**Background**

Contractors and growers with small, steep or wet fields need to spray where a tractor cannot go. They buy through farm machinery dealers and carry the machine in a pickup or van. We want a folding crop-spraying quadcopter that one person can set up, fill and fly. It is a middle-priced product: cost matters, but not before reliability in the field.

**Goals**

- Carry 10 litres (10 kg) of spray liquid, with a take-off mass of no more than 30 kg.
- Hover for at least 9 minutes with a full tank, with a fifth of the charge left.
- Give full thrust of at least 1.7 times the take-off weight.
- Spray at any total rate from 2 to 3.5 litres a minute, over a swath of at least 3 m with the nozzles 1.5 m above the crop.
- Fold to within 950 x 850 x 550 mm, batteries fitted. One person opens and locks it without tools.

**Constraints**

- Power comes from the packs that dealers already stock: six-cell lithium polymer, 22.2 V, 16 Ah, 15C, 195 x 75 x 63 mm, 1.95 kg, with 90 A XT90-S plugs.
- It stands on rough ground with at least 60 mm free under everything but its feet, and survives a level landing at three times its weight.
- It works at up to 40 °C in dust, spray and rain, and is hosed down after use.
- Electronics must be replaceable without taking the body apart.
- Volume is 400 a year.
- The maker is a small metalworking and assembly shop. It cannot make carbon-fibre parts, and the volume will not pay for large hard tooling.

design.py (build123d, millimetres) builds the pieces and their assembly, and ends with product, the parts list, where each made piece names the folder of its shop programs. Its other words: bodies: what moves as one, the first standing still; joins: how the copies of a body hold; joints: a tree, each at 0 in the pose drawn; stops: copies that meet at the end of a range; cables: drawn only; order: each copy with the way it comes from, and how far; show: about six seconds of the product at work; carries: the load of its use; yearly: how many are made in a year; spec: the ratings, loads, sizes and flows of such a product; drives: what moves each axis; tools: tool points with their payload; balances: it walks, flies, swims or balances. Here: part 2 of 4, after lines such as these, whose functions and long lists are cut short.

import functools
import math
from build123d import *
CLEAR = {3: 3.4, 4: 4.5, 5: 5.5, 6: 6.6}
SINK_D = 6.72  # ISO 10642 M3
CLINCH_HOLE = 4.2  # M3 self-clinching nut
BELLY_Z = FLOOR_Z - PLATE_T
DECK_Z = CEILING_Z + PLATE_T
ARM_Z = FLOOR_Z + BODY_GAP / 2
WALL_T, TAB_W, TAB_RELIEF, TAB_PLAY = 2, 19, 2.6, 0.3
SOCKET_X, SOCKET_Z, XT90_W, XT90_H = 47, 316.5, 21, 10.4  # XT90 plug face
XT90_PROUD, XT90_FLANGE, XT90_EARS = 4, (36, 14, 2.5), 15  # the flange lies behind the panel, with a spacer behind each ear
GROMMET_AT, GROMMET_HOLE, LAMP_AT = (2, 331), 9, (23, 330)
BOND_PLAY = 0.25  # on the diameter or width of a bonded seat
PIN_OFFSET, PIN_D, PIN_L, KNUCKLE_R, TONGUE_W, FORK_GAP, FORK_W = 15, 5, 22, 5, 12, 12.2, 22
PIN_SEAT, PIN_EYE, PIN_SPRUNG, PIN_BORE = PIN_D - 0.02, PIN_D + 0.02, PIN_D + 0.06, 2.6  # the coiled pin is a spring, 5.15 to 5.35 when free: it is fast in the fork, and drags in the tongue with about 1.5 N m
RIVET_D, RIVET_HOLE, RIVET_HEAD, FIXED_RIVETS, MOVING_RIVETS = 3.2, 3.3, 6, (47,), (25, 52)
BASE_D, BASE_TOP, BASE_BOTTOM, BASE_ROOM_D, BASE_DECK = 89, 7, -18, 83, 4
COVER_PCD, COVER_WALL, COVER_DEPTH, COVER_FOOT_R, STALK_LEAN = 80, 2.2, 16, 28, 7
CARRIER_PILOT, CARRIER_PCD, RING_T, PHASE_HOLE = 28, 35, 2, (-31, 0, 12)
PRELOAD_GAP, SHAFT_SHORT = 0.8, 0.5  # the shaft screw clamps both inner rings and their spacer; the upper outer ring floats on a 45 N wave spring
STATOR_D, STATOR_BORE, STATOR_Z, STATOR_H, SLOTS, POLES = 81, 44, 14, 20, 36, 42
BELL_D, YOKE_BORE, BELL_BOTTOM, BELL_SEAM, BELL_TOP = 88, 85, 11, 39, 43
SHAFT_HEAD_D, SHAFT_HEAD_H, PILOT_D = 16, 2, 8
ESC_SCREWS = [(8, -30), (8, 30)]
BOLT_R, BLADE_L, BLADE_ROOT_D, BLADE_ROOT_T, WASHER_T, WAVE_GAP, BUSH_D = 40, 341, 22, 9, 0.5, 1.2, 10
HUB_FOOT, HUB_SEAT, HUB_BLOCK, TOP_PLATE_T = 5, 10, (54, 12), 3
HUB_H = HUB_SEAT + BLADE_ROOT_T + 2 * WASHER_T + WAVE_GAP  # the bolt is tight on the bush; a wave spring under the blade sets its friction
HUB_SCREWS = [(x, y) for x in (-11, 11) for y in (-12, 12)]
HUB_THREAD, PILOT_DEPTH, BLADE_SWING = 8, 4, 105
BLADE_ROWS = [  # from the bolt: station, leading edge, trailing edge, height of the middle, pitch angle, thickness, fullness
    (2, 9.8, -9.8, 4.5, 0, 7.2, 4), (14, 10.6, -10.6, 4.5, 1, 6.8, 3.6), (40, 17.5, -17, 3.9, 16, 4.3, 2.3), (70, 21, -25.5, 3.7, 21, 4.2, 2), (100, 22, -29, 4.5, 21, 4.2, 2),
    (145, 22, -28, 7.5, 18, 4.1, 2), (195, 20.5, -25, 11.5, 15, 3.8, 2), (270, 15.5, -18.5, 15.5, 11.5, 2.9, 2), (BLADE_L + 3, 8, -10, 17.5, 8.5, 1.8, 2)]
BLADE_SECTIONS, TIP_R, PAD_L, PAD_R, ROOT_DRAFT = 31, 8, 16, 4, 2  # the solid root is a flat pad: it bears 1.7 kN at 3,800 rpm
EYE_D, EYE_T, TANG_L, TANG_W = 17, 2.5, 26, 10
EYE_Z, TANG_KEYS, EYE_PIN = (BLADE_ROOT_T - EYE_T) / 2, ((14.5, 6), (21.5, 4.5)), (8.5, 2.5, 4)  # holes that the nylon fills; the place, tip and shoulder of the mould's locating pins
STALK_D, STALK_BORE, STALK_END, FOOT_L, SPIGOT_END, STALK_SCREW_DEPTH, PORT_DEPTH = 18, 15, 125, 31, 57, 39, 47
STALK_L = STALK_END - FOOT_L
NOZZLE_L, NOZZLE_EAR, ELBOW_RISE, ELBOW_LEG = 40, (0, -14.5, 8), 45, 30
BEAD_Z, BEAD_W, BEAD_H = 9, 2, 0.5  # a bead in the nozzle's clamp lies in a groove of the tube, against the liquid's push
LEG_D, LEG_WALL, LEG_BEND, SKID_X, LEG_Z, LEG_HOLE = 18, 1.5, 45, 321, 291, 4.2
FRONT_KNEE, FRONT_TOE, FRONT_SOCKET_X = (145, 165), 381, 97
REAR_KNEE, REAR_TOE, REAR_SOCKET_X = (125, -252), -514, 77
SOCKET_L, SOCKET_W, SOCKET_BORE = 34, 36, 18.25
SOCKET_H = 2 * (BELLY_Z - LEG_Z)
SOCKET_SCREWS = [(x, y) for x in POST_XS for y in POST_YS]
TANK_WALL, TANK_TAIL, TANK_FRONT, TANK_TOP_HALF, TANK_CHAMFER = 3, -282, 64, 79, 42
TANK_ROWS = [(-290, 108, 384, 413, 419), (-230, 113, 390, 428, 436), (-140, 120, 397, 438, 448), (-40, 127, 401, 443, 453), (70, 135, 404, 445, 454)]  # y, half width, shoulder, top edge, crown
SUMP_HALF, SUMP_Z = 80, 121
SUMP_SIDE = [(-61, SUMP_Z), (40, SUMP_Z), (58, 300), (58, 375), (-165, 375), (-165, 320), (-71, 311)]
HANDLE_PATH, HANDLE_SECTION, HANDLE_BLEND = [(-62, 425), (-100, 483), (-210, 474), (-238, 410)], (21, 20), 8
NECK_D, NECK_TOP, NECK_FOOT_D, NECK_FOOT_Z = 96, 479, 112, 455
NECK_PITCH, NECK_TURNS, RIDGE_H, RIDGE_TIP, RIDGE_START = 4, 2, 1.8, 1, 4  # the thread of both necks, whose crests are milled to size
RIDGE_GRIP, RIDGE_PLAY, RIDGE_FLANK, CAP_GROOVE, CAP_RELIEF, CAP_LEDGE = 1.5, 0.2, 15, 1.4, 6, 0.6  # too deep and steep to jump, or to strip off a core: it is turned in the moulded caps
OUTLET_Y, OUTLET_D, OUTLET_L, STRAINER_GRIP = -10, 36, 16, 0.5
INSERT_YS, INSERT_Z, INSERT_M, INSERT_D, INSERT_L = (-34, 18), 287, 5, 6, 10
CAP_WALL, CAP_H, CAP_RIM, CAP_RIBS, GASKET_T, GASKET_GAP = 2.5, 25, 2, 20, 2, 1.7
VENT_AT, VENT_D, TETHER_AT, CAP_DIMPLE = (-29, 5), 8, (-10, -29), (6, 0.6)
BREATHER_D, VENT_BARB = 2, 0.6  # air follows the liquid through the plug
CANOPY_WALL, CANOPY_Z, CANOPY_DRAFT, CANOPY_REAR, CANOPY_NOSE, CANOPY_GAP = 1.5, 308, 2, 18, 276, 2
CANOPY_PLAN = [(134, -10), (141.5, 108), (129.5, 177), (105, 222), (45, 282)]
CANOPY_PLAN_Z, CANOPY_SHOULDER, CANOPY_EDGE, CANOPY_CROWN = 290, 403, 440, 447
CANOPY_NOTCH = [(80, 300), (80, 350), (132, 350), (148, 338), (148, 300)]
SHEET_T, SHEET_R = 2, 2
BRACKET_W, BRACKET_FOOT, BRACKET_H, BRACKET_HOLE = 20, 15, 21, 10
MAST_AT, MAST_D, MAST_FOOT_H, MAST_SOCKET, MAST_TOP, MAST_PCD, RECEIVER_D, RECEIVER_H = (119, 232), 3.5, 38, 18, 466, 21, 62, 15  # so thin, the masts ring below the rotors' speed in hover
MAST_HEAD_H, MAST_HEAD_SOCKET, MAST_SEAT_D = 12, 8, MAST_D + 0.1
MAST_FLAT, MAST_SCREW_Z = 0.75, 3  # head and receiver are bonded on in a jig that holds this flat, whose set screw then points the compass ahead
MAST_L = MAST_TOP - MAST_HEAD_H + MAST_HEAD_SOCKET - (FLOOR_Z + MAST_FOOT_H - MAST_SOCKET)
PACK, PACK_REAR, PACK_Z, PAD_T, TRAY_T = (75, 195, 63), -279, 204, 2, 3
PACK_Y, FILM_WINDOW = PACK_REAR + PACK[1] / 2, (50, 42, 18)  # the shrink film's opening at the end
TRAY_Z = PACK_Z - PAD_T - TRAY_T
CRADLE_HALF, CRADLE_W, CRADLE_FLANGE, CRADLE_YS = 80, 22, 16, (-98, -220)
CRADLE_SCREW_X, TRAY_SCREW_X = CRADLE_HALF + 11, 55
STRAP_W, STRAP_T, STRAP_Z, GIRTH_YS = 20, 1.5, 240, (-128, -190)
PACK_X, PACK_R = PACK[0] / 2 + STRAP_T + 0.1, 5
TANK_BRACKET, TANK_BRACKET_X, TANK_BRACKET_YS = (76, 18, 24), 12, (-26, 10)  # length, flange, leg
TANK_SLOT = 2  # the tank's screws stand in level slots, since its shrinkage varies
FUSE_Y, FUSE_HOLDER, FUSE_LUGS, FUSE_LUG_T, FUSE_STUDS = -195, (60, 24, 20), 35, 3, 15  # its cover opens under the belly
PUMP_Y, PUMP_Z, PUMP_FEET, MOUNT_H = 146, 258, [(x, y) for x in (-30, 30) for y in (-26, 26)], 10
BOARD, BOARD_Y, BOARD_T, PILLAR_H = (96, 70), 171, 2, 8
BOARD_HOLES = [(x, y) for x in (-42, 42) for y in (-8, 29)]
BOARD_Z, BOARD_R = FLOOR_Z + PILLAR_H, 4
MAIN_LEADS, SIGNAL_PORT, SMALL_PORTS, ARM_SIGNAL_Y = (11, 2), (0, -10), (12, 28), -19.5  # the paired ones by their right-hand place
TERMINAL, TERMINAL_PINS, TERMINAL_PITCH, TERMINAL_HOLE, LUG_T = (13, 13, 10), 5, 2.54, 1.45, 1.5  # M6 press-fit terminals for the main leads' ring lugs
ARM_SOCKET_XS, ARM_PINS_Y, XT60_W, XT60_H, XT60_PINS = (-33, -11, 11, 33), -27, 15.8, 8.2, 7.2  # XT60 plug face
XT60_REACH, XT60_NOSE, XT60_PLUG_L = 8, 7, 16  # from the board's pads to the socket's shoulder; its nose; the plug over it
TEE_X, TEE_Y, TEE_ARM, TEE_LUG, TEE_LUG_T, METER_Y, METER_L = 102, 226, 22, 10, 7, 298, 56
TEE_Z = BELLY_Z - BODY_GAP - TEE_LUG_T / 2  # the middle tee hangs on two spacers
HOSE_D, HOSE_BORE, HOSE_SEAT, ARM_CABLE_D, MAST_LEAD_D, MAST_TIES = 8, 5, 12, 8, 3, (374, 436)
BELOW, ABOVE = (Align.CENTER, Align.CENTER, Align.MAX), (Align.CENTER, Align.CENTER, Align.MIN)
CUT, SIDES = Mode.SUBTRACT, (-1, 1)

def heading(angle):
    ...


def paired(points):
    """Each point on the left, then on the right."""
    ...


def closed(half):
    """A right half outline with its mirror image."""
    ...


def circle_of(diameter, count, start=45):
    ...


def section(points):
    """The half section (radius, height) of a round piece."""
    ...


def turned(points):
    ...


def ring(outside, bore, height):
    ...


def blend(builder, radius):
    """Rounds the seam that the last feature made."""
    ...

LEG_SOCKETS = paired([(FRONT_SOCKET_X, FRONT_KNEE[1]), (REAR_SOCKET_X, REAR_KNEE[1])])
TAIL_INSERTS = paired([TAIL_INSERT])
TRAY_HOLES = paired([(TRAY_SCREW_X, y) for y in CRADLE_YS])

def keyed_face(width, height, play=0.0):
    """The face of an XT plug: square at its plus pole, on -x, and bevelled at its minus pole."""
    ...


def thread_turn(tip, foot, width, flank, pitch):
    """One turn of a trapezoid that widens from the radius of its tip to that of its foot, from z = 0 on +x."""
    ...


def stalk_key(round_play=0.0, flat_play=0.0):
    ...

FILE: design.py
def make_stator():
    """Laminated stack with its windings, 81 x 20; air passes between the coils."""
    with BuildPart() as stator:
        with BuildSketch(Plane.XY.offset(STATOR_Z)):
            Circle(STATOR_D / 2)
            Circle(STATOR_BORE / 2, mode=CUT)
            with PolarLocations(STATOR_D / 2, SLOTS):
                Rectangle(4, 1.8, mode=CUT)
                Rectangle(15, 1.2, mode=CUT)
        extrude(amount=STATOR_H)
        with BuildSketch(Plane.XY.offset(STATOR_Z - 3)):
            with PolarLocations(33, SLOTS, 180 / SLOTS):
                Rectangle(9, 4.4)
        extrude(amount=STATOR_H + 6)
    return stator.part


def make_magnet_ring():
    with BuildPart() as yoke:
        with Locations((0, 0, BELL_BOTTOM)):
            add(ring(BELL_D, YOKE_BORE, BELL_SEAM - BELL_BOTTOM))
        with BuildSketch(Plane.XY.offset(STATOR_Z)):
            with PolarLocations(STATOR_D / 2 + 1.4, POLES):
                Rectangle(2, 4.8)
        extrude(amount=STATOR_H)
    return yoke.part


def make_speed_controller():
    """A round board with its capacitors, hung by its heat spreader under the mount's deck."""
    deck = BASE_TOP - BASE_DECK
    with BuildPart() as esc:
        with BuildSketch(Plane.XY.offset(-6)):
            Circle(35)
            with Locations((-37, 0)):
                Rectangle(34, 30, mode=CUT)
            with Locations(*circle_of(CARRIER_PCD, 4), *ESC_SCREWS):
                Circle(3.4, mode=CUT)
        extrude(amount=-1.6)
        with BuildSketch(Plane.XY.offset(deck)):
            with Locations(*ESC_SCREWS):
                RectangleRounded(22, 11, 2)
        extrude(amount=-deck - 6)
        with Locations(*[(x, y, -6) for x, y in ESC_SCREWS]):
            Hole(CLEAR[3] / 2)
        with Locations(*[(24, y, -12.4) for y in (-10.5, 0, 10.5)]):
            Cylinder(5, 16, rotation=(0, 90, 0))
        with Locations(*[(x, y, -6) for x in (21, 28) for y in (-8, 0, 8)]):
            Box(5, 6, 1, align=ABOVE)
    return esc.part


# ---------------------------------------------------------------- propeller
def hub_plan(level):
    """The hub's outline at its foot (0), at the blade seats (1) and between the blades (2)."""
    with BuildSketch() as plan:
        Rectangle(HUB_BLOCK[0] if level == 2 else 2 * BOLT_R, HUB_BLOCK[1] if level else 18)
        if level < 2:
            with Locations(*paired([(BOLT_R, 0)])):
                Circle(BLADE_ROOT_D / 2)
        if level == 0:
            with Locations(*HUB_SCREWS):
                Circle(4.5)
        if level < 2:
            fillet([v for v in plan.vertices() if abs(abs(v.Y) - (HUB_BLOCK[1] / 2 if level else 9)) < 0.01], 3.2)
    return plan.sketch


def make_propeller_hub():
    with BuildPart() as hub:
        for level, height in enumerate((HUB_FOOT, HUB_SEAT, HUB_H)):
            extrude(hub_plan(level), height)
        Cylinder(PILOT_D / 2, PILOT_DEPTH, align=ABOVE, mode=CUT)
        with Locations(*HUB_SCREWS):
            Hole(CLEAR[3] / 2)
        with Locations(*paired([(BOLT_R, 0)])):
            Hole(6 / 2)
        with Locations((0, 0, HUB_H)):
            Hole(4 / 2, HUB_THREAD)
    return hub.part


def make_hub_top_plate():
    with BuildPart() as plate:
        with BuildSketch() as outline:
            Rectangle(2 * BOLT_R, 14)
            Circle(9)
            with Locations(*paired([(BOLT_R, 0)])):
                Circle(BLADE_ROOT_D / 2)
            fillet([v for v in outline.vertices() if abs(abs(v.Y) - 7) < 0.01], 6)
            with Locations(*paired([(18.5, 0)])):
                SlotOverall(19, 5.5, mode=CUT)
            with Locations(*paired([(BOLT_R, 0)])):
                Circle(CLEAR[6] / 2, mode=CUT)
            Circle(CLEAR[4] / 2, mode=CUT)
        extrude(amount=TOP_PLATE_T)
    return plate.part


BUSH_L, BUSH_BORE = HUB_H - HUB_SEAT, 6.2
BUSH_OUTSIDE = [(BUSH_D / 2 - 0.4, 0), (BUSH_D / 2 - 0.1, 0.3), (BUSH_D / 2 - 0.1, BUSH_L - 0.3), (BUSH_D / 2 - 0.4, BUSH_L)]


def make_blade_bush():
    return turned(BUSH_OUTSIDE + [(BUSH_BORE / 2, BUSH_L), (BUSH_BORE / 2, 0)])


def wave_spring(bore, outside, strip, gap):
    """Three waves, whose crests are drawn a tenth into what they press on."""
    press = 0.1
    rise = gap + 2 * press - strip
    rims = [Edge.make_spline([heading(15 * k) * d / 2 + (0, 0, rise * (1 - math.cos(math.radians(45 * k))) / 2 - press) for k in range(24)], periodic=True, parameters=list(range(25))) for d in (bore, outside)]
    with BuildPart() as spring:
        extrude(Face.make_surface_from_curves(*rims), strip, dir=(0, 0, 1))
    return spring.part


def make_wave_spring():
    """1.8 high when free, and 40 N as fitted."""
    return wave_spring(10.5, 19, 0.2, WAVE_GAP)


def make_preload_spring():
    """1.3 high when free, and 45 N as fitted."""
    return wave_spring(20, 23.7, 0.4, PRELOAD_GAP)


def even_rows(rows, count):
    """Rows at even steps, on curves that pass through the given ones and never overshoot them."""
    rates = [[(v - u) / (b[0] - a[0]) for u, v in zip(a, b)] for a, b in zip(rows, rows[1:])]
    slopes = [rates[0], *([2 * p * q / (p + q) if p * q > 0 else 0 for p, q in zip(a, b)] for a, b in zip(rates, rates[1:])), rates[-1]]
    even = []
    for n in range(count):
        x = rows[0][0] + (rows[-1][0] - rows[0][0]) * n / (count - 1)
        k = max(i for i in range(len(rows) - 1) if rows[i][0] <= x)
        h = rows[k + 1][0] - rows[k][0]
        t = (x - rows[k][0]) / h
        even.append([(1 + 2 * t) * (1 - t) ** 2 * a + t * (1 - t) ** 2 * h * p + t * t * (3 - 2 * t) * b + t * t * (t - 1) * h * q for a, b, p, q in zip(rows[k], rows[k + 1], slopes[k], slopes[k + 1])])
    return even


def blade_chord(row, spin):
    """The trailing and the leading edge at one station."""
    x, lead, trail, height, angle, _, _ = row
    rise = (lead - trail) / 2 * math.tan(math.radians(angle))
    return Vector(x, spin * trail, height - rise), Vector(x, spin * lead, height + rise)


def aerofoil(row, spin):
    (trail, lead), thickness, fullness = blade_chord(row, spin), row[5], row[6]
    shaped, points = min(row[0] / 70, 1), []
    for k in range(20):
        turn = math.radians(90 + 18 * k)
        along, across = math.cos(turn), math.sin(turn)
        half = thickness / 2 * math.copysign(abs(across) ** (2 / fullness), across) * (1 + 0.3 * shaped * along)
        camber = 0.035 * shaped * (lead - trail).length * (1 - along ** 2)
        points.append(trail + (lead - trail) * (1 + along) / 2 + (0, 0, half + camber))
    return Face(Wire([Edge.make_spline(points, periodic=True, parameters=list(range(21)))]))


@functools.cache
def blade_skin(spin):
    with BuildPart() as skin:
        loft([aerofoil(row, spin) for row in even_rows(BLADE_ROWS, BLADE_SECTIONS)])
    return skin.part


def make_blade_eye():
    with BuildPart() as eye:
        with BuildSketch(Plane.XY.offset(EYE_Z)) as outline:
            Circle(EYE_D / 2)
            Polygon((0, -EYE_D / 2), (TANG_L, -TANG_W / 2), (TANG_L, TANG_W / 2), (0, EYE_D / 2), align=None)
            fillet(outline.vertices().group_by(Axis.X)[-1], 3)
        extrude(amount=EYE_T)
        for x, d in ((0, BUSH_D), EYE_PIN[:2], *TANG_KEYS):
            with Locations((x, 0, EYE_Z)):
                Hole(d / 2)
    return eye.part


def blade_form(spin):
    """The blade with its eye: the root stands on z = 0, the span runs along +x."""
    with BuildPart() as piece:
        add(blade_skin(spin))
        with BuildSketch() as tip:
            _, lead, trail = BLADE_ROWS[-1][:3]
            low, high = sorted((spin * trail, spin * lead))
            Polygon((-20, -110), (BLADE_L, low + 0.5), (BLADE_L, high - 0.5), (-20, 110), align=None)
            fillet(tip.vertices().group_by(Axis.X)[-1], TIP_R)
        extrude(amount=40, both=True, mode=Mode.INTERSECT)
        with BuildSketch(Plane.XY.offset(BLADE_ROOT_T / 2)) as pad:
            Circle(BLADE_ROOT_D / 2)
            Rectangle(PAD_L, BLADE_ROOT_D, align=(Align.MIN, Align.CENTER))
            fillet(pad.vertices().group_by(Axis.X)[-1], PAD_R)
        extrude(amount=BLADE_ROOT_T / 2, both=True, taper=ROOT_DRAFT)
        Hole(BUSH_D / 2)
        with Locations((EYE_PIN[0], 0)):
            Hole(EYE_PIN[1] / 2)
            with Locations((0, 0, 0), (0, 0, EYE_Z + EYE_T)):
                Cylinder(EYE_PIN[2] / 2, EYE_Z, align=ABOVE, mode=CUT)
    return piece.part


def blade(spin):
    with BuildPart() as piece:
        add(blade_form(spin))
        add(make_blade_eye(), mode=CUT)
    return piece.part


def make_clockwise_blade():
    return blade(-1)


def make_anticlockwise_blade():
    return blade(1)


# ---------------------------------------------------------------- nozzle stalk: z = 0 lies against the base cover
SPIGOT_R = (STALK_BORE - BOND_PLAY) / 2
FOOT_OUTSIDE = [(13.5, 0), (13.5, -2), (11.5, -10), (10, -FOOT_L), (SPIGOT_R, -FOOT_L), (SPIGOT_R, 0.5 - SPIGOT_END), (SPIGOT_R - 0.5, -SPIGOT_END)]
FOOT_BORE, FOOT_BORE_END, FOOT_THREAD, SPIGOT_THREAD = 6, 45, 8, 7
PORT_D, PORT_PITCH, PORT_STUD, PORT_CLEAR = 9.73, 0.907, 7.5, 10  # G1/8, for an R1/8 stud with sealant
SEAL_BORE, SEAL_CORD, SEAL_GROOVE, SEAL_Z, STALK_LEAD_IN = 11.5, 2, (11.8, 2.7), 5, 0.5  # the nozzle's O-ring in the tube
ELBOW_PLACE = Location((-STALK_D / 2, 0, -PORT_DEPTH), (0, -90, 0))
STALK_SCREW_PLACE = Location((0, -STALK_D / 2, -STALK_SCREW_DEPTH), (90, 0, 0))
ELBOW_KNEE = Pos(0, 0, 8) * Rot(0, ELBOW_RISE, 0)
ELBOW_MOUTH = ELBOW_KNEE * Pos(0, 0, ELBOW_LEG)


def make_stalk_foot():
    inside = [(FOOT_BORE / 2, -SPIGOT_END), (FOOT_BORE / 2, -FOOT_BORE_END), (0, -FOOT_BORE_END), (0, 0)]
    with BuildPart() as foot:
        revolve(section(FOOT_OUTSIDE + inside), Axis.Z)
        extrude(stalk_key(), COVER_WALL)
        with Locations((0, 0, COVER_WALL)):
            Hole(5 / 2, COVER_WALL + FOOT_THREAD)
        with Locations(ELBOW_PLACE):
            Hole(PORT_D / 2, STALK_D / 2)
        with Locations(STALK_SCREW_PLACE):
            Hole(3 / 2, STALK_D / 2 - SPIGOT_R + SPIGOT_THREAD)
    return foot.part


def make_stalk_tube():
    with BuildPart() as tube:
        with BuildSketch(Plane.XY.offset(-STALK_END)):
            Circle(STALK_D / 2)
            Circle(STALK_BORE / 2, mode=CUT)
        extrude(amount=STALK_L)
        chamfer(tube.edges().group_by(Axis.Z)[0].sort_by(SortBy.RADIUS)[0], STALK_LEAD_IN)
        with Locations((0, 0, BEAD_Z - STALK_END)):
            add(ring(STALK_D + 1, STALK_D - 2 * BEAD_H, BEAD_W), mode=CUT)
        for place, d in ((ELBOW_PLACE, PORT_CLEAR), (STALK_SCREW_PLACE, CLEAR[3])):
            with Locations(place):
                Hole(d / 2, STALK_D / 2)
    return tube.part


def push_fitting(stud_d, stud_l, hose, knee, leg):
    """A stud elbow with a push-in mouth; the stud points to -z."""
    with BuildPart() as fitting:
        Cylinder(stud_d / 2, stud_l, align=BELOW)
        with BuildSketch():
            RegularPolygon(stud_d / 2 + 1.5, 6, major_radius=False)
        extrude(amount=4)
        Cylinder(hose / 2 + 1.5, knee.position.Z, align=ABOVE)
        with Locations(knee.position):
            Sphere(hose / 2 + 2.6)
        with Locations(knee * Pos(0, 0, leg)):
            Cylinder(hose / 2 + 3, 14, align=BELOW)
            Cylinder(hose / 2 + 1.6, leg, align=BELOW)
            Cylinder(hose / 2 + 0.6, 4, align=BELOW, mode=CUT)
            Cylinder(hose / 2, 13, align=BELOW, mode=CUT)
            Cylinder(2.5, leg + 1, align=BELOW, mode=CUT)
        with Locations(knee.position + (0, 0, 1)):
            Cylinder(2.4, 30, align=BELOW, mode=CUT)
    return fitting.part


def make_release_collar():
    return turned([(HOSE_D / 2 + 0.1, -4), (HOSE_D / 2 + 0.6, -4), (HOSE_D / 2 + 0.6, 0), (7, 0), (7, 2.5), (HOSE_D / 2 + 0.1, 2.5)])


def make_nozzle_body():
    """Diaphragm check body with a sealed spigot, a tube clamp and a bayonet; z = 0 is the stalk tube's end."""
    r, root, low, high = SPIGOT_R, SEAL_GROOVE[0] / 2, SEAL_Z - SEAL_GROOVE[1] / 2, SEAL_Z + SEAL_GROOVE[1] / 2
    spigot = [(2.5, 10), (r - 0.5, 10), (r, 9), (r, high), (root, high), (root, low), (r, low), (r, 0)]
    bead = [(STALK_D / 2, BEAD_Z), (STALK_D / 2 - BEAD_H, BEAD_Z), (STALK_D / 2 - BEAD_H, BEAD_Z + BEAD_W / 3), (STALK_D / 2, BEAD_Z + BEAD_W)]
    with BuildPart() as body:
        revolve(section([(STALK_D / 2, 13), (11.5, 13), (11.5, -2), (8, -5), (8, -26), (9.5, -27), (9.5, -NOZZLE_L - 8), (2.5, -NOZZLE_L - 8), *spigot, (STALK_D / 2, 0), *bead]), Axis.Z)
        with Locations(NOZZLE_EAR):
            Box(8, 10, 9)
            Box(1, 14, 12.5, mode=CUT)
            Cylinder(3 / 2, 8, rotation=(0, 90, 0), mode=CUT)
            Cylinder(CLEAR[3] / 2, 8, rotation=(0, 90, 0), align=ABOVE, mode=CUT)
        with Locations(Location((-5, 0, -15), (0, -90, 0))):
            Cylinder(9, 8, align=ABOVE)
            with Locations((0, 0, 7)):
                Cylinder(13, 11, align=ABOVE)
                Cylinder(7, 19, align=ABOVE)
                with PolarLocations(13, 6):
                    Cylinder(2, 11, align=ABOVE)
    return body.part


def make_nozzle_cap():
    with BuildPart() as cap:
        revolve(section([(9.5, 3), (12.5, 3), (12.5, -10), (9.5, -13), (9.5, -19), (4.5, -19), (4.5, -11), (7.5, -11), (7.5, -8), (9.5, -8)]), Axis.Z)
        with Locations((0, -14.5, -5), (0, 14.5, -5)):
            Box(4, 7, 15)
    return cap.part


def make_fan_tip():
    with BuildPart() as tip:
        revolve(section([(2.5, -8), (7.5, -8), (7.5, -11), (4.5, -11), (4.5, -20), (3, -22), (0.6, -22), (0.6, -19), (2.5, -17)]), Axis.Z)
        with Locations((0, 0, -22)):
            Box(1.4, 10, 3, mode=CUT)
    return tip.part


# ---------------------------------------------------------------- landing gear
def loop_corners(side):
    half = SOCKET_L / 2
    corners = [(FRONT_SOCKET_X - half, FRONT_KNEE[1], LEG_Z), (*FRONT_KNEE, LEG_Z), (SKID_X, FRONT_TOE, LEG_D / 2),
               (SKID_X, REAR_TOE, LEG_D / 2), (*REAR_KNEE, LEG_Z), (REAR_SOCKET_X - half, REAR_KNEE[1], LEG_Z)]
    return [Vector(side * x, y, z) for x, y, z in corners]


def rounded_path(corners, radius):
    """Where each straight begins and ends, and the middle of each bend, with their directions."""
    ways = [(b - a).normalized() for a, b in zip(corners, corners[1:])]
    stations = [(corners[0], ways[0])]
    for corner, before, after in zip(corners[1:], ways, ways[1:]):
        half = math.radians(before.get_angle(after)) / 2
        reach = radius * math.tan(half)
        middle = corner + (after - before).normalized() * radius * (1 / math.cos(half) - 1)
        stations += [(corner - before * reach, before), (middle, (before + after).normalized()), (corner + after * reach, after)]
    return stations + [(corners[-1], ways[-1])]


def landing_loop(side):
    stations = rounded_path(loop_corners(side), LEG_BEND)
    points = [point for point, _ in stations]
    with BuildPart() as loop:
        with BuildLine():
            for k in range(0, len(points), 3):
                Line(points[k], points[k + 1])
                if k + 3 < len(points):
                    ThreePointArc(*points[k + 1:k + 4])
        with BuildSketch(Plane(points[0], z_dir=stations[0][1])):
            Circle(LEG_D / 2)
            Circle(LEG_D / 2 - LEG_WALL, mode=CUT)
        sweep()
        with Locations(*[(x, y, LEG_Z) for x, y in LEG_SOCKETS if x * side > 0]):
            Cylinder(LEG_HOLE / 2, 2 * LEG_D, rotation=(90, 0, 0), mode=CUT)
    return loop.part


def make_left_landing_loop():
    return landing_loop(-1)


def make_right_landing_loop():
    return landing_loop(1)


def make_leg_socket():
    with BuildPart() as socket:
        Box(SOCKET_L, SOCKET_W, SOCKET_H)
        Cylinder(SOCKET_BORE / 2, SOCKET_L, rotation=(0, 90, 0), mode=CUT)
        with Locations(*SOCKET_SCREWS):
            Hole(CLEAR[3] / 2)
        Cylinder(4 / 2, SOCKET_W, rotation=(90, 0, 0), mode=CUT)
        Cylinder(LEG_HOLE / 2, SOCKET_W, rotation=(90, 0, 0), align=ABOVE, mode=CUT)
    return socket.part


# ---------------------------------------------------------------- tank
def tank_section(y, half, shoulder, edge, crown, inset):
    with BuildSketch(Plane.XZ.offset(-y)) as shape:
        with BuildLine():
            Polyline((-half, shoulder), (-half, DECK_Z), (half, DECK_Z), (half, shoulder))
            for side in SIDES:
                SagittaArc((side * half, shoulder), (side * TANK_TOP_HALF, edge), side * 0.11 * (edge - shoulder))
            ThreePointArc((-TANK_TOP_HALF, edge), (0, crown), (TANK_TOP_HALF, edge))
        make_face()
        fillet(shape.vertices(), 9)
        if inset:
            offset(amount=-inset)
    return shape.sketch.face()


def tank_plan(inset):
    corner = Vector(TANK_TOP_HALF - 2, TANK_FRONT)
    far = tuple(corner + heading(-TANK_CHAMFER) * 125)[:2]
    with BuildSketch(Plane.XY.offset(BELLY_Z - 10)) as plan:
        Polygon(*closed([(far[0], TANK_TAIL), far, tuple(corner)[:2]]), align=None)
        fillet(plan.vertices().group_by(Axis.Y)[-1], 20)
        if inset:
            offset(amount=-inset)
    return plan.sketch


NECK_RIM, OUTLET_RIM = Pos(0, 0, NECK_TOP), Pos(0, OUTLET_Y, SUMP_Z - OUTLET_L) * Rot(180, 0, 0)
SUMP_SEATS = [Location((side * SUMP_HALF, y, INSERT_Z), (0, side * 90, 0)) for y in INSERT_YS for side in SIDES]
TAIL_SEATS = [Location((x, y, DECK_Z), (180, 0, 0)) for x, y in TAIL_INSERTS]
INSERT_SEATS = SUMP_SEATS + TAIL_SEATS


RIDGE_SLOPE = math.tan(math.radians(RIDGE_FLANK))
CAP_GROOVE_Z = (CAP_GROOVE - RIDGE_TIP) / 2 + RIDGE_PLAY * RIDGE_SLOPE - 0.05 - GASKET_GAP - RIDGE_START  # its middle on -x; its lower flank bears under the ridge


def ridge(d, stock=0.0):
    """The thread on a neck whose rim is at z = 0, with stock on its crest."""
    turn = thread_turn(d / 2 + stock, d / 2 - RIDGE_H - 0.3, RIDGE_TIP - 2 * stock * RIDGE_SLOPE, RIDGE_FLANK, NECK_PITCH)
    return [Location((0, 0, -RIDGE_START - NECK_PITCH * (k + 1)), 180) * turn for k in range(NECK_TURNS)]


def cap_bore(d, skirt):
    """As moulded, from the roof to the lead-in at the mouth."""
    r = d / 2 - RIDGE_GRIP
    return [(r - 0.1, 0), (r + 0.1, 1 - skirt), (r + 1.1, -skirt)]


def threaded(blank, d, skirt):
    """A cap with its thread and relief; the ledge under the roof centres the seal."""
    floor = d / 2 + RIDGE_PLAY
    turn = thread_turn(floor, d / 2 - RIDGE_GRIP - 0.3, CAP_GROOVE, RIDGE_FLANK, NECK_PITCH)
    with BuildPart() as cap:
        add(blank)
        with Locations((0, 0, -CAP_LEDGE)):
            Cylinder(floor + 0.1, CAP_RELIEF - CAP_LEDGE, align=BELOW, mode=CUT)
        for k in range(1, math.ceil(skirt / NECK_PITCH) + 1):
            add(Location((0, 0, CAP_GROOVE_Z + NECK_PITCH / 2 - NECK_PITCH * k)) * turn, mode=CUT)
    return cap.part


@functools.cache
def tank_form(inset, stock=0.0):
    """The tank as it leaves the mould, with both necks shut; with an inset, the room inside it."""
    with BuildPart() as tank:
        loft([tank_section(*row, inset) for row in TANK_ROWS])
        extrude(tank_plan(inset), 200, mode=Mode.INTERSECT)
        flanks = [face for face in tank.faces() if face.bounding_box().size.Y > 200]
        ends = [face for face in tank.faces() if face not in flanks]
        fillet([edge for face in ends for edge in face.edges() if any(edge in flank.edges() for flank in flanks)], 7 - inset)
        with BuildPart() as sump:
            with BuildSketch(Plane.YZ) as side:
                Polygon(*SUMP_SIDE, align=None)
                fillet(side.vertices(), 12)
                if inset:
                    offset(amount=-inset)
            extrude(amount=SUMP_HALF - inset, both=True)
            fillet(sump.faces().filter_by(Axis.X).edges(), 8 - inset)
        blend(tank, 1.2 * inset)
        with BuildPart():
            with BuildLine(Plane.YZ) as path:
                FilletPolyline(*HANDLE_PATH, radius=22)
            with BuildSketch(Plane(path.line @ 0, x_dir=(1, 0, 0), z_dir=path.line % 0)):
                RectangleRounded(HANDLE_SECTION[0] - 2 * inset, HANDLE_SECTION[1] - 2 * inset, 8 - inset)
            sweep()
        blend(tank, HANDLE_BLEND + inset)
        foot, neck, top = NECK_FOOT_D / 2 - inset, NECK_D / 2 - RIDGE_H - inset, NECK_TOP + 6 - inset
        revolve(section([(0, 430), (foot, 430), (foot, NECK_FOOT_Z - 4 - 0.4 * inset), (foot - 4 + 0.6 * inset, NECK_FOOT_Z - inset),
                         (neck + 0.6 * inset + 0.1, NECK_FOOT_Z - inset), (neck, NECK_FOOT_Z - 0.4 * inset + 0.1), (neck, top), (0, top)]), Axis.Z)
        with Locations((0, OUTLET_Y, SUMP_Z + 10)):
            Cylinder(OUTLET_D / 2 - RIDGE_H - inset, OUTLET_L + 16 - inset, align=BELOW)
        blend(tank, inset)
        with BuildPart(mode=Mode.PRIVATE) as pocket:
            Cylinder(INSERT_D / 2 + inset, INSERT_L + 2 + inset, align=BELOW)
            if inset:
                fillet(pocket.edges().sort_by(Axis.Z)[0], inset)
        with Locations(*INSERT_SEATS):
            add(pocket.part, mode=CUT)
        if not inset:
            add([rim * turn for rim, d in ((NECK_RIM, NECK_D), (OUTLET_RIM, OUTLET_D)) for turn in ridge(d, stock)])
    return tank.part


def make_tank():
    with BuildPart() as tank:
        add(tank_form(0))
        add(tank_form(TANK_WALL), mode=CUT)
        with Locations(NECK_RIM, OUTLET_RIM):
            Cylinder(NECK_D / 2, 10, align=ABOVE, mode=CUT)
    return tank.part

CAP_SKIRT = CAP_H - CAP_WALL - CAP_RIM


def filler_cap_blank():
    """z = 0 lies on the gasket."""
    r = NECK_D / 2
    with BuildPart() as cap:
        revolve(section([(0, 0), *cap_bore(NECK_D, CAP_SKIRT), (r + 2.6, -CAP_SKIRT), (r + 2.2, CAP_WALL + CAP_RIM - 2), (r + 0.2, CAP_WALL + CAP_RIM),
                         (r - 3, CAP_WALL + CAP_RIM), (r - 4, CAP_WALL), (CAP_DIMPLE[0] / 2, CAP_WALL), (0.5, CAP_WALL - CAP_DIMPLE[1]), (0, CAP_WALL - CAP_DIMPLE[1])]), Axis.Z)
        with Locations((0, 0, -CAP_SKIRT)):
            with PolarLocations(r + 1.4, CAP_RIBS):
                Cone(2.1, 1.7, CAP_SKIRT - 1, align=ABOVE)
        with Locations(VENT_AT):
            Hole(VENT_D / 2)
    return cap.part


def make_filler_cap():
    return threaded(filler_cap_blank(), NECK_D, CAP_SKIRT)


def make_vent_plug():
    """z = 0 lies on the cap; the tether ends in a pull ring."""
    length = math.dist(VENT_AT, TETHER_AT)
    with BuildPart() as plug:
        with BuildSketch():
            Circle(10.5)
            with Locations((length, 0)):
                Circle(10.5)
                Circle(5, mode=CUT)
            with Locations((length / 2, 0)):
                Rectangle(length - 14, 6)
        extrude(amount=2)
        revolve(section([(0, -6), (VENT_D / 2 - 0.5, -6), (VENT_D / 2 + VENT_BARB, -CAP_WALL - 0.6), (VENT_D / 2 + 0.05, -CAP_WALL), (VENT_D / 2 + 0.05, 0),
                         (7, 0), (7, 6), (6, 7), (0, 7)]), Axis.Z)
        with Locations((0, 0, -6)):
            Cone(2, 1.8, 10, align=ABOVE, mode=CUT)
        Hole(BREATHER_D / 2)
    return plug.part


def make_cap_gasket():
    """It is pressed into the cap, behind the thread."""
    return ring(NECK_D - 2 * RIDGE_GRIP + 0.5, NECK_D - 16, GASKET_T)


OUTLET_PORT, OUTLET_PORT_PITCH, OUTLET_STUD = 13.16, 1.337, 11  # G1/4, for an R1/4 stud with sealant
OUTLET_SKIRT, OUTLET_BOSS = 16, 12
OUTLET_CAP = [*cap_bore(OUTLET_D, OUTLET_SKIRT), (OUTLET_D / 2 + 2.8, -OUTLET_SKIRT), (OUTLET_D / 2 + 2.5, 2), (OUTLET_D / 2 + 1.5, 3), (10, 3), (9.7, OUTLET_BOSS)]
OUTLET_KNEE, OUTLET_LEG = Pos(0, 0, 14) * Rot(0, 90, 0), 18


def outlet_cap_blank(port_d, draft=0.0):
    """z = 0 lies on the strainer's rim."""
    return turned([(port_d / 2 - draft, 0), *OUTLET_CAP, (port_d / 2, OUTLET_BOSS)])


def make_outlet_cap():
    return threaded(outlet_cap_blank(OUTLET_PORT), OUTLET_D, OUTLET_SKIRT)


def make_strainer():
    """A thimble whose rubber spigot holds it in the neck and whose rim seals the outlet cap; the mesh in its windows is left out"""
    rim = OUTLET_D / 2 - RIDGE_H
    spigot = rim - TANK_WALL + STRAINER_GRIP
    with BuildPart() as strainer:
        revolve(section([(10, 0), (rim, 0), (rim, GASKET_T), (spigot, GASKET_T), (spigot, 5), (spigot - 1, 6), (11, 6), (10, 24), (0, 24), (0, 23), (9, 23)]), Axis.Z)
        with Locations((0, 0, 14.5)):
            with PolarLocations(10, 4):
                Box(8, 11, 14, mode=CUT)
    return strainer.part


# ---------------------------------------------------------------- canopy
@functools.cache
def canopy_form(inset):
    """The canopy as a solid that runs on below and behind its edges; with an inset, the tool that it is drawn over."""
    lean = math.tan(math.radians(CANOPY_DRAFT))
    with BuildPart() as form:
        with BuildSketch(Plane.XY.offset(CANOPY_PLAN_Z)):
            Polygon(*closed(CANOPY_PLAN), align=None)
            if inset:
                offset(amount=-inset)
        extrude(amount=170, taper=CANOPY_DRAFT)
        with BuildSketch(Plane.YZ):
            chin = (CANOPY_NOSE - 55 * lean, CANOPY_PLAN_Z + 55)
            with BuildLine():
                Polyline(chin, (CANOPY_NOSE + 20 * lean, CANOPY_PLAN_Z - 20), (-30, CANOPY_PLAN_Z - 20), (-30, 470), (156, 470), (244, 404))
                TangentArc((244, 404), chin, tangent=(88, -66))
            make_face()
            if inset:
                offset(amount=-inset)
        extrude(amount=150, both=True, mode=Mode.INTERSECT)
        with BuildSketch(Plane((0, 0, 0), x_dir=(1, 0, 0), z_dir=(0, -1, 0.03))):
            with BuildLine():
                Polyline((-150, CANOPY_SHOULDER - 2), (-150, 250), (150, 250), (150, CANOPY_SHOULDER - 2))
                for side in SIDES:
                    Line((side * 150, CANOPY_SHOULDER - 2), (side * 112, CANOPY_SHOULDER + 4))
                    TangentArc((side * 112, CANOPY_SHOULDER + 4), (side * 77, CANOPY_EDGE), tangent=(-side * 38, 6))
                ThreePointArc((-77, CANOPY_EDGE), (0, CANOPY_CROWN), (77, CANOPY_EDGE))
            make_face()
            if inset:
                offset(amount=-inset, kind=Kind.INTERSECTION)
        extrude(amount=320, both=True, mode=Mode.INTERSECT)
        for side in SIDES:
            split(bisect_by=Plane((side * 126, 175, CANOPY_SHOULDER), z_dir=(side * 0.6, 0.68, 0.42)).offset(-inset), keep=Keep.BOTTOM)
        fillet([edge for edge in form.edges() if edge.center().Z > CANOPY_PLAN_Z + 1 and edge.center().Y > 0], 4 - inset)
    return form.part


def canopy_notch():
    with BuildSketch(Plane.YZ) as notch:
        Polygon(*CANOPY_NOTCH, align=None)
        fillet(notch.vertices(), 4)
    return notch.sketch


def make_canopy():
    with BuildPart() as canopy:
        add(canopy_form(0))
        add(canopy_form(CANOPY_WALL), mode=CUT)
        split(bisect_by=Plane.XY.offset(CANOPY_Z))
        split(bisect_by=Plane.XZ.offset(-CANOPY_REAR), keep=Keep.BOTTOM)
        extrude(tank_plan(-CANOPY_GAP), 200, mode=CUT)
        extrude(canopy_notch(), 150, both=True, mode=CUT)
    return canopy.part


# ---------------------------------------------------------------- bent sheet
def bent_section(corners):
    """Sheet of one thickness along a middle line, in the xz plane."""
    with BuildSketch(Plane.XZ) as shape:
        with BuildLine():
            FilletPolyline(*corners, radius=SHEET_R + SHEET_T / 2)
        trace(line_width=SHEET_T)
    return shape.sketch


_lean, _mid = math.tan(math.radians(CANOPY_DRAFT)), SHEET_T / 2
BRACKET_MIDDLE = [(-BRACKET_FOOT, _mid), (-_mid - _mid * _lean, _mid), (-_mid - BRACKET_H * _lean, BRACKET_H)]
TANK_BRACKET_MIDDLE = [(_mid, -TANK_BRACKET[2]), (_mid, -_mid), (TANK_BRACKET[1], -_mid)]


def make_canopy_bracket():
    with BuildPart() as bracket:
        extrude(bent_section(BRACKET_MIDDLE), BRACKET_W / 2, both=True)
        with Locations((-BRACKET_HOLE, 0)):
            Cylinder(CLINCH_HOLE / 2, 8, mode=CUT)
    return bracket.part


def make_tank_bracket():
    """x = 0 lies on the sump, z = 0 under the lower plate."""
    centre = sum(INSERT_YS) / 2
    with BuildPart() as bracket:
        extrude(bent_section(TANK_BRACKET_MIDDLE), TANK_BRACKET[0] / 2, both=True)
        with BuildSketch():
            with Locations(*[(TANK_BRACKET_X, y - centre) for y in TANK_BRACKET_YS]):
                SlotCenterToCenter(TANK_SLOT, CLEAR[3])
        extrude(amount=-SHEET_T, mode=CUT)
        with BuildSketch(Plane.YZ):
            with Locations(*[(y - centre, INSERT_Z - BELLY_Z) for y in INSERT_YS]):
                SlotCenterToCenter(TANK_SLOT, CLEAR[INSERT_M])
        extrude(amount=SHEET_T, mode=CUT)
    return bracket.part


CRADLE_MIDDLE = [(CRADLE_HALF + SHEET_T / 2, TRAY_Z - SHEET_T / 2), (CRADLE_HALF + SHEET_T / 2, BELLY_Z - SHEET_T / 2), (CRADLE_HALF + CRADLE_FLANGE, BELLY_Z - SHEET_T / 2)]


def make_battery_cradle():
    with BuildPart() as cradle:
        extrude(bent_section([*[(-x, z) for x, z in reversed(CRADLE_MIDDLE)], *CRADLE_MIDDLE]), CRADLE_W / 2, both=True)
        with Locations(*[(side * CRADLE_SCREW_X, 0, BELLY_Z) for side in SIDES]):
            Cylinder(CLEAR[3] / 2, 8, mode=CUT)
        with Locations(*[(side * TRAY_SCREW_X, 0, TRAY_Z) for side in SIDES]):
            Cylinder(CLEAR[3] / 2, 8, mode=CUT)
        with Locations((0, 0, STRAP_Z)):
            Cylinder(CLINCH_HOLE / 2, 3 * CRADLE_HALF, rotation=(0, 90, 0), mode=CUT)
    return cradle.part


# ---------------------------------------------------------------- packs
TRAY_W = 2 * PACK_X + PACK[0]


def make_battery_tray():
    with BuildPart() as tray:
        with BuildSketch():
            RectangleRounded(TRAY_W, PACK[1] + 2, 4)
            with Locations(*paired([(24, 48), (24, -48)])):
                RectangleRounded(30, 66, 8, mode=CUT)
            with Locations(*[(0, y - PACK_Y) for y in GIRTH_YS]):
                SlotOverall(STRAP_W + 5, 2 * PACK_X - PACK[0], rotation=90, mode=CUT)
        extrude(amount=TRAY_T)
        with Locations(*[(x, y - PACK_Y, TRAY_T) for x, y in TRAY_HOLES]):
            CounterSinkHole(CLEAR[3] / 2, SINK_D / 2, counter_sink_angle=90)
    return tray.part


def make_battery_pad():
    return block((PACK[0] - 4, PACK[1] - 4, PAD_T), 4)


def block(size, radius, edge=0.0):
    with BuildPart() as box:
        with BuildSketch():
            RectangleRounded(size[0], size[1], radius)
        extrude(amount=size[2])
        if edge:
            fillet(box.edges().group_by(Axis.Z)[-1], edge)
    return box.part


def make_battery_pack():
    with BuildPart() as pack:
        Box(*PACK, align=ABOVE)
        fillet(pack.edges(), PACK_R)
        with BuildSketch(Plane.XZ.offset(PACK[1] / 2)):
            with Locations((0, PACK[2] / 2)):
                RectangleRounded(*FILM_WINDOW)
        extrude(amount=-0.5, mode=CUT)
    return pack.part


def make_girth_strap():
    """Round one pack and its half of the tray; z = 0 is the tray's underside."""
    with BuildPart() as strap:
        with BuildSketch(Plane.XZ):
            with BuildSketch(Plane.XY, mode=Mode.PRIVATE) as held:
                Rectangle(PACK[0], PACK_Z + PACK[2] - TRAY_Z, align=(Align.CENTER, Align.MIN))
                fillet(held.vertices().group_by(Axis.Y)[-1], PACK_R)
            offset(held.sketch, STRAP_T)
            add(held.sketch, mode=CUT)
        extrude(amount=STRAP_W / 2, both=True)
    return strap.part


def make_tail_strap():
    x, y = CRADLE_HALF + SHEET_T + STRAP_T / 2, CRADLE_YS[1]
    with BuildPart() as strap:
        with BuildSketch():
            with BuildLine():
                FilletPolyline((-x, y + 10), (-x, y - 18), (-x - 8, -272), (-58, -322), (20, -322), (x, -292), (x, y + 10), radius=22)
            trace(line_width=STRAP_T)
        extrude(amount=STRAP_W / 2, both=True)
        with Locations((0, y)):
            Cylinder(CLEAR[3] / 2, 3 * x, rotation=(0, 90, 0), mode=CUT)
    return strap.part


def make_battery_socket():
    """XT90 with two pins in a keyed shroud, and a panel flange; z = 0 is its mouth."""
    with BuildPart() as socket:
        with BuildSketch() as face:
            add(keyed_face(XT90_W, XT90_H))
            fillet(face.vertices(), 1.1)
        extrude(amount=-21)
        with BuildSketch(Plane.XY.offset(-XT90_PROUD - WALL_T)):
            RectangleRounded(*XT90_FLANGE[:2], 3)
            with Locations(*paired([(XT90_EARS, 0)])):
                Circle(1.6, mode=CUT)
        extrude(amount=-XT90_FLANGE[2])
        extrude(keyed_face(XT90_W, XT90_H, -1.1), 10, dir=(0, 0, -1), mode=CUT)
        with Locations((-5.5, 0, -1.5), (5.5, 0, -1.5)):
            Cylinder(2.25, 9, align=BELOW)
    return socket.part


def make_fuse_holder():
    with BuildPart() as holder:
        add(block(FUSE_HOLDER, 3, 2))
        add(block((2 * FUSE_LUGS + 9, 12, FUSE_LUG_T), 3))
        with Locations(Rot(180, 0, 0)):
            add(block((FUSE_HOLDER[0] - 4, FUSE_HOLDER[1] - 2, 4), 3, 1))
        with Locations(*paired([(FUSE_LUGS, 0)])):
            Hole(CLEAR[3] / 2)
    return holder.part


def plug(width, height, length, nose, pins):
    """An XT plug: its nose begins at z = 0, its leads leave at -length."""
    with BuildPart() as body:
        extrude(keyed_face(width, height), length, dir=(0, 0, -1))
        extrude(keyed_face(width, height, -1.09), nose, dir=(0, 0, 1))
        with Locations((-pins / 2, 0, nose), (pins / 2, 0, nose)):
            Hole(pins / 4.8, nose)
    return body.part


def make_battery_plug():
    """XT90 with its lead cover and finger grooves."""
    with BuildPart() as body:
        add(plug(XT90_W, XT90_H, 21, 10, 11))
        with Locations(*[(0, side * XT90_H / 2, z) for side in SIDES for z in (-4, -6.5, -9)]):
            Box(12, 0.8, 1.2, mode=CUT)
        extrude(Pos(0, 0, -12) * (keyed_face(XT90_W, XT90_H, 1) - keyed_face(XT90_W, XT90_H, -0.4)), 0.6, dir=(0, 0, -1), mode=CUT)
    return body.part


def make_arm_socket():
    """The live side: its contacts are sleeves, hidden in the nose."""
    return plug(XT60_W, XT60_H, XT60_REACH + 2, XT60_NOSE, XT60_PINS)


def make_arm_plug():
    """Two pins in a shroud, whose mouth is at z = 0."""
    with BuildPart() as shroud:
        extrude(keyed_face(XT60_W, XT60_H), XT60_PLUG_L, dir=(0, 0, 1))
        extrude(keyed_face(XT60_W, XT60_H, -1.1), XT60_NOSE, dir=(0, 0, 1), mode=CUT)
        with Locations(*[(side * XT60_PINS / 2, 0, 1) for side in SIDES]):
            Cylinder(XT60_PINS / 4.8, XT60_NOSE, align=ABOVE)
    return shroud.part


TERMINAL_GRID = [((u - (TERMINAL_PINS - 1) / 2) * TERMINAL_PITCH, (v - (TERMINAL_PINS - 1) / 2) * TERMINAL_PITCH) for u in range(TERMINAL_PINS) for v in range(TERMINAL_PINS)]
TERMINAL_THREAD = 8.5
LUG_BARREL = Pos(0, -9, 3) * Rot(55, 0, 0)


def make_terminal():
    """A tapped brass block, pressed into the board; its square pins, 1.6 over their corners, are drawn round"""
    with BuildPart() as terminal:
        Box(*TERMINAL, align=ABOVE)
        with Locations(*TERMINAL_GRID):
            Cylinder(TERMINAL_HOLE / 2 + 0.02, BOARD_T + 1.5, align=BELOW)
        with Locations((0, 0, TERMINAL[2])):
            Hole(6 / 2, TERMINAL_THREAD)
    return terminal.part


def make_ring_lug():
    """Its barrel rises toward -y."""
    with BuildPart() as lug:
        with BuildSketch():
            Circle(6)
            Rectangle(7, 12, align=(Align.CENTER, Align.MAX))
            Circle(CLEAR[6] / 2, mode=CUT)
        extrude(amount=LUG_T)
        with Locations(LUG_BARREL):
            Cylinder(3.4, 11, align=ABOVE)
    return lug.part


# ---------------------------------------------------------------- masts and electronics
MAST_FOOT_OUTSIDE = [(14.5, 0), (14.5, 2.5), (7, 2.5), (7, 24), (4.5, MAST_FOOT_H)]
MAST_SCREW_PLACE = Rot(0, 0, 45) * Location((MAST_FOOT_OUTSIDE[2][0], 0, MAST_FOOT_H - MAST_SOCKET + MAST_SCREW_Z), (0, 90, 0))
MAST_HEAD_OUTSIDE = [(4, -MAST_HEAD_H), (4.5, -4), (14, -2), (14, 0)]


def make_mast_foot():
    seat = MAST_FOOT_H - MAST_SOCKET
    with BuildPart() as foot:
        revolve(section(MAST_FOOT_OUTSIDE + [(MAST_SEAT_D / 2, MAST_FOOT_H), (MAST_SEAT_D / 2, seat), (0, seat), (0, 0)]), Axis.Z)
        with Locations(*circle_of(MAST_PCD, 4, 0)):
            Hole(CLEAR[3] / 2)
        with Locations(MAST_SCREW_PLACE):
            Hole(3 / 2, MAST_FOOT_OUTSIDE[2][0])
    return foot.part


MAST_FLAT_Z, MAST_FLAT_L = MAST_SCREW_Z + 0.5, 5


def make_mast():
    with BuildPart() as rod:
        Cylinder(MAST_D / 2, MAST_L, align=ABOVE)
        with Locations((MAST_D / 2, 0, MAST_FLAT_Z)):
            Box(2 * MAST_FLAT, MAST_D, MAST_FLAT_L, mode=CUT)
    return rod.part


def make_mast_head():
    seat = MAST_HEAD_SOCKET - MAST_HEAD_H
    return turned(MAST_HEAD_OUTSIDE + [(0, 0), (0, seat), (MAST_SEAT_D / 2, seat), (MAST_SEAT_D / 2, -MAST_HEAD_H)])


def make_satellite_receiver():
    r = RECEIVER_D / 2
    with BuildPart() as puck:
        with BuildSketch(Plane.XZ):
            with BuildLine():
                Polyline((r - 11, 0), (0, 0), (0, RECEIVER_H), (r - 10, RECEIVER_H), (r - 10, RECEIVER_H - 0.8), (r - 8.5, RECEIVER_H - 0.8))
                Spline((r - 8.5, RECEIVER_H - 0.8), (r, 6.5), (r - 11, 0), tangents=((1, -0.3), (-1, -0.1)))
            make_face()
        revolve(axis=Axis.Z)
        with Locations((0, r - 2, 6.5)):
            Cone(5, 3, 7, rotation=(-90, 0, 0), align=ABOVE)
    return puck.part


def make_distribution_board():
    with BuildPart() as board:
        with BuildSketch():
            RectangleRounded(*BOARD, BOARD_R)
        extrude(amount=BOARD_T)
        with Locations(*BOARD_HOLES):
            Hole(3.2 / 2)
        with Locations(*[(x + u, y + v) for x, y in paired([MAIN_LEADS]) for u, v in TERMINAL_GRID]):
            Hole(TERMINAL_HOLE / 2)
        with Locations(*[(x + side * XT60_PINS / 2, ARM_PINS_Y) for x in ARM_SOCKET_XS for side in SIDES]):
            Hole(2.7 / 2)
    return board.part


def make_pillar():
    with BuildPart() as pillar:
        with BuildSketch():
            RegularPolygon(5.5 / 2, 6, major_radius=False)
            Circle(3 / 2, mode=CUT)
        extrude(amount=PILLAR_H)
    return pillar.part


CONTROLLER, CONTROLLER_Y, CONTROLLER_PAD, MODULE_X = (48, 72, 22), 164, 3, 62
REAR_PORTS, FRONT_PORTS = (-15, -5, 5, 15), (-15, 0, 15)  # power, motors, lamp, radio; satellites and flow meter


def make_controller_pad():
    return block((CONTROLLER[0] - 4, CONTROLLER[1] - 6, CONTROLLER_PAD), 3)


def make_flight_controller():
    with BuildPart() as unit:
        add(block(CONTROLLER, 4, 1.5))
        with Locations(*[(x, end * CONTROLLER[1] / 2, 9) for end, ports in zip(SIDES, (REAR_PORTS, FRONT_PORTS)) for x in ports]):
            Box(8.8, 6, 4.5, mode=CUT)  # JST-GH, whose plugs pass the grommets' holes
    return unit.part


def make_status_lamp():
    with BuildPart() as lamp:
        add(block((24, 24, 8), 2, 1))
        with Locations((-1, -2, 8)):
            Cylinder(3, 1, align=ABOVE)
    return lamp.part


def make_grommet():
    r = GROMMET_HOLE / 2
    return turned([(2.2, -1.5), (r, -1.5), (r + 0.8, 0), (r, 0), (r, WALL_T), (r + 2, WALL_T), (r + 1.5, WALL_T + 1.5), (2.2, WALL_T + 1.5)])


AERIAL_D = 10


def make_aerial():
    """A whip on an SMA plug, which is at z = 0."""
    return turned([(0, 0), (3.5, 0), (3.5, 9), (AERIAL_D / 2, 9), (AERIAL_D / 2, 105), (3.5, 165), (2.5, 168), (0, 168)])


def cable_tie(post, bundle):
    """Round a post on the origin and a thinner bundle on +x, with its head behind the post."""
    gap = (post + bundle) / 2
    lean = math.degrees(math.acos((post - bundle) / 2 / gap))
    with BuildPart() as tie:
        with BuildSketch():
            with Locations((-post / 2 - 2, 0)):
                Rectangle(3.6, 4.5)
            for grow, mode in ((0.8, Mode.ADD), (0, CUT)):
                Circle(post / 2 + grow, mode=mode)
                with Locations((gap, 0)):
                    Circle(bundle / 2 + grow, mode=mode)
                big, small = heading(lean) * (post / 2 + grow), heading(lean) * (bundle / 2 + grow) + (gap, 0, 0)
                Polygon((big.X, -big.Y), (small.X, -small.Y), (small.X, small.Y), (big.X, big.Y), align=None, mode=mode)
        extrude(amount=3)
    return tie.part


def aerial_place(side):
    knee, toe = loop_corners(side)[1:3]
    down = (toe - knee).normalized()
    behind = Vector(0, -1, 0) - down * down.dot(Vector(0, -1, 0))
    return Plane(knee + down * 104, x_dir=behind, z_dir=down).location


# ---------------------------------------------------------------- plumbing
PUMP_TOP = BELLY_Z - MOUNT_H
PUMP_INLET, PUMP_OUTLET = Vector(44, PUMP_Y + 36, PUMP_Z), Vector(16, PUMP_Y + 66, PUMP_Z - 12)


def make_pump():
    """Motor, head and foot plate; z = 0 is the motor's axis."""
    top = PUMP_TOP - PUMP_Z
    with BuildPart() as pump:
        with Locations((0, -22, 0)):
            Cylinder(25, 70, rotation=(90, 0, 0))
        with BuildSketch(Plane.XZ.offset(-12)):
            RectangleRounded(56, 56, 12)
        extrude(amount=-40)
        with Locations((0, 0, top)):
            Box(72, 66, 3, align=BELOW)
            Box(26, 60, top - 15, align=BELOW)
        with Locations(*PUMP_FEET):
            Cylinder(CLEAR[3] / 2, 4, align=ABOVE, mode=CUT)
        with Locations(*[(x, y, top) for x, y in PUMP_FEET]):
            Cylinder(CLEAR[3] / 2, 3, align=BELOW, mode=CUT)
        for port, turn, d in ((PUMP_INLET, (0, 90, 0), 12), (PUMP_OUTLET, (-90, 0, 0), HOSE_D)):
            with Locations(Location(port - (0, PUMP_Y, PUMP_Z), turn)):
                Cylinder(d / 2 + 2.5, 18, align=BELOW)
                Cylinder(d / 2, 13, align=BELOW, mode=CUT)
    return pump.part


def make_rubber_mount():
    """A bobbin with an M3 stud at each end."""
    return turned([(0, -8), (1.5, -8), (1.5, 0), (5, 0), (5, MOUNT_H), (1.5, MOUNT_H), (1.5, MOUNT_H + 8), (0, MOUNT_H + 8)])


TEE_MOUTHS = [Rot(0, 0, angle) * Rot(0, 90, 0) * Pos(0, 0, TEE_ARM) for angle in (0, 90, -90)]


def make_tee():
    """The run lies along y, the stem points to +x."""
    with BuildPart() as tee:
        Cylinder(6, 2 * TEE_ARM, rotation=(90, 0, 0))
        with Locations(TEE_MOUTHS[0]):
            Cylinder(5.5, TEE_ARM, align=BELOW)
        with Locations(*TEE_MOUTHS):
            Cylinder(7, 13, align=BELOW)
        with Locations((TEE_LUG, -TEE_LUG), (TEE_LUG, TEE_LUG)):
            Cylinder(4.5, TEE_LUG_T)
            Hole(1.6)
        with Locations(*TEE_MOUTHS):
            Cylinder(HOSE_D / 2 + 0.6, 4, align=BELOW, mode=CUT)
            Cylinder(HOSE_D / 2, HOSE_SEAT, align=BELOW, mode=CUT)
        Cylinder(3, 2 * TEE_ARM, rotation=(90, 0, 0), mode=CUT)
        with Locations(TEE_MOUTHS[0]):
            Cylinder(2.8, TEE_ARM, align=BELOW, mode=CUT)
    return tee.part


def make_flow_meter():
    with BuildPart() as meter:
        Cylinder(17, 22, rotation=(0, 90, 0))
        Cylinder(11, 28, rotation=(0, 90, 0))
        with Locations(*[(0, y, z) for y, z in circle_of(35, 4)]):
            Cylinder(3.5, 20, rotation=(0, 90, 0))
        with Locations((0, 0, 8)):
            Cylinder(6, METER_L, rotation=(90, 0, 0))
            Cylinder(HOSE_BORE / 2, METER_L, rotation=(90, 0, 0), mode=CUT)
        with Locations(*[(0, end * (METER_L - HOSE_SEAT) / 2, 8) for end in SIDES]):
            Cylinder(HOSE_D / 2, HOSE_SEAT, rotation=(90, 0, 0), mode=CUT)
    return meter.part


def hose(between):
    """A straight length between two push-in mouths; z = 0 is the bottom of the first."""
    return ring(HOSE_D, HOSE_BORE, between + 2 * HOSE_SEAT)


# ---------------------------------------------------------------- standard parts
def screw(kind, d, length):
    """The head bears on z = 0 (a countersunk one ends there); the shank points to -z."""
    with BuildPart() as piece:
        Cylinder(d / 2, length, align=BELOW)
        top, key = 0, {3: 2, 4: 2.5, 5: 3, 6: 4}[d]
        if kind == "ISO4762":
            top, key = d, {3: 2.5, 4: 3, 5: 4}[d]
            Cylinder({3: 5.5, 4: 7, 5: 8.5}[d] / 2, top, align=ABOVE)
            chamfer(piece.edges().sort_by(Axis.Z)[-1], 0.1 * d)
        elif kind == "ISO7380":
            top = 0.55 * d
            revolve(section([(0, 0), (0.95 * d, 0), (0.95 * d, 0.1 * d), (0.75 * d, 0.37 * d), (0.45 * d, top), (0, top)]), Axis.Z)
        elif kind == "ISO10642":
            Cone(d / 2, SINK_D / 2, (SINK_D - d) / 2, align=BELOW)
        elif kind == "ISO4026":
            key = d / 2
        else:
            key = 0
            with BuildSketch():
                RegularPolygon(5, 6, major_radius=False)
            extrude(amount=4)
        if key:
            with BuildSketch(Plane.XY.offset(top)):
                RegularPolygon(key / 2, 6, major_radius=False)
            extrude(amount=-0.4 * d, mode=CUT)
    return piece.part


def make_lock_nut():
    with BuildPart() as nut:
        with BuildSketch():
            RegularPolygon(5.5 / 2, 6, major_radius=False)
        extrude(amount=2.4)
        Cylinder(2.6, 4, align=ABOVE)
        Hole(3 / 2)
    return nut.part


def make_rivet():
    """A countersunk blind rivet as set, through 3.4 to 4.7 of wall."""
    sink = (RIVET_HEAD - RIVET_D) / 2 * math.tan(math.radians(30))
    return turned([(0.9, -0.25), (RIVET_HEAD / 2 - 0.45, -0.25), (RIVET_D / 2, -sink), (RIVET_D / 2, -6.5), (0.9, -6.5)])


def make_clamp_rivet():
    """A dome-head blind rivet as set, through 5 of wall."""
    return turned([(0.9, 1), (2, 0.9), (3.2, 0.3), (3.2, 0), (RIVET_D / 2, 0), (RIVET_D / 2, -7.5), (0.9, -7.5)])


def make_clinch_nut():
    return turned([(1.5, -0.9), (CLINCH_HOLE / 2, -0.9), (CLINCH_HOLE / 2, 0), (3.15, 0), (3.15, 1.5), (1.5, 1.5)])


def o_ring(bore, cord):
    with BuildPart() as seal:
        Torus((bore + cord) / 2, cord / 2)
    return seal.part


def make_fold_pin():
    r, bore = PIN_SPRUNG / 2, PIN_BORE / 2
    return turned([(bore, 0), (r - 0.3, 0), (r, 1), (r, PIN_L - 1), (r - 0.3, PIN_L), (bore, PIN_L)])


def make_insert():
    return turned([(INSERT_M / 2, 0), (INSERT_D / 2, 0), (INSERT_D / 2, -INSERT_L), (INSERT_M / 2, -INSERT_L)])


SCREWS = {  # name: standard, thread, length, finish
    "Deck screw": ("ISO10642", 3, 10, "stainless"), "Root top screw": ("ISO10642", 3, 14, "stainless"), "Root bottom screw": ("ISO7380", 3, 14, "stainless"),
    "Spacer screw": ("ISO7380", 3, 10, "stainless"), "Socket screw": ("ISO4762", 3, 35, "stainless"), "Leg screw": ("ISO4762", 4, 35, "stainless"),
    "Pillar screw": ("ISO7380", 3, 6, "stainless"), "Board screw": ("ISO7380", 3, 6, "stainless"), "Bracket screw": ("ISO7380", 3, 6, "stainless"),
    "Nozzle screw": ("ISO4762", 3, 8, "stainless"), "Hanger screw": ("ISO7380", 3, 10, "stainless"), "Tray screw": ("ISO10642", 3, 10, "stainless"),
    "Strap screw": ("ISO7380", 3, 5, "blackened steel"), "Tank screw": ("ISO7380", INSERT_M, 10, "stainless"), "Mast screw": ("ISO7380", 3, 10, "stainless"),
    "Clamp screw": ("ISO4762", 3, 14, "stainless"), "Carrier screw": ("ISO7380", 4, 12, "stainless"), "Shaft screw": ("ISO7380", 5, 10, "stainless"),
    "Controller screw": ("ISO7380", 3, 12, "stainless"), "Cover screw": ("ISO7380", 3, 8, "blackened steel"), "Foot screw": ("ISO7380", 5, 10, "stainless"),
    "Stalk screw": ("ISO7380", 3, 6, "stainless"), "Shelf screw": ("ISO7380", 3, 12, "stainless"), "Fuse screw": ("ISO7380", 3, 10, "stainless"),
    "Tee screw": ("ISO7380", 3, 12, "stainless"), "Mast set screw": ("ISO4026", 3, 6, "blackened steel"), "Terminal screw": ("ISO7380", 6, 8, "stainless"),
    "Hub screw": ("ISO4762", 3, 12, "stainless"), "Hub centre screw": ("ISO7380", 4, 10, "blackened steel"), "Blade bolt": ("ISO4017", 6, 22, "blackened steel"),
}
FLIP = Rot(180, 0, 0)
CAP_PLACE, OUTLET_PLACE = (rim * Pos(0, 0, GASKET_GAP) for rim in (NECK_RIM, OUTLET_RIM))
TEES = [Location((-TEE_X, TEE_Y, TEE_Z)), Location((TEE_X, TEE_Y, TEE_Z), (0, 0, 180)), Location((0, TEE_Y, TEE_Z), (0, 0, 90))]
UPRIGHT = Pos(0, WALL_T / 2, ARM_Z) * Rot(90, 0, 0)
BOARD_TOP = BOARD_Z + BOARD_T
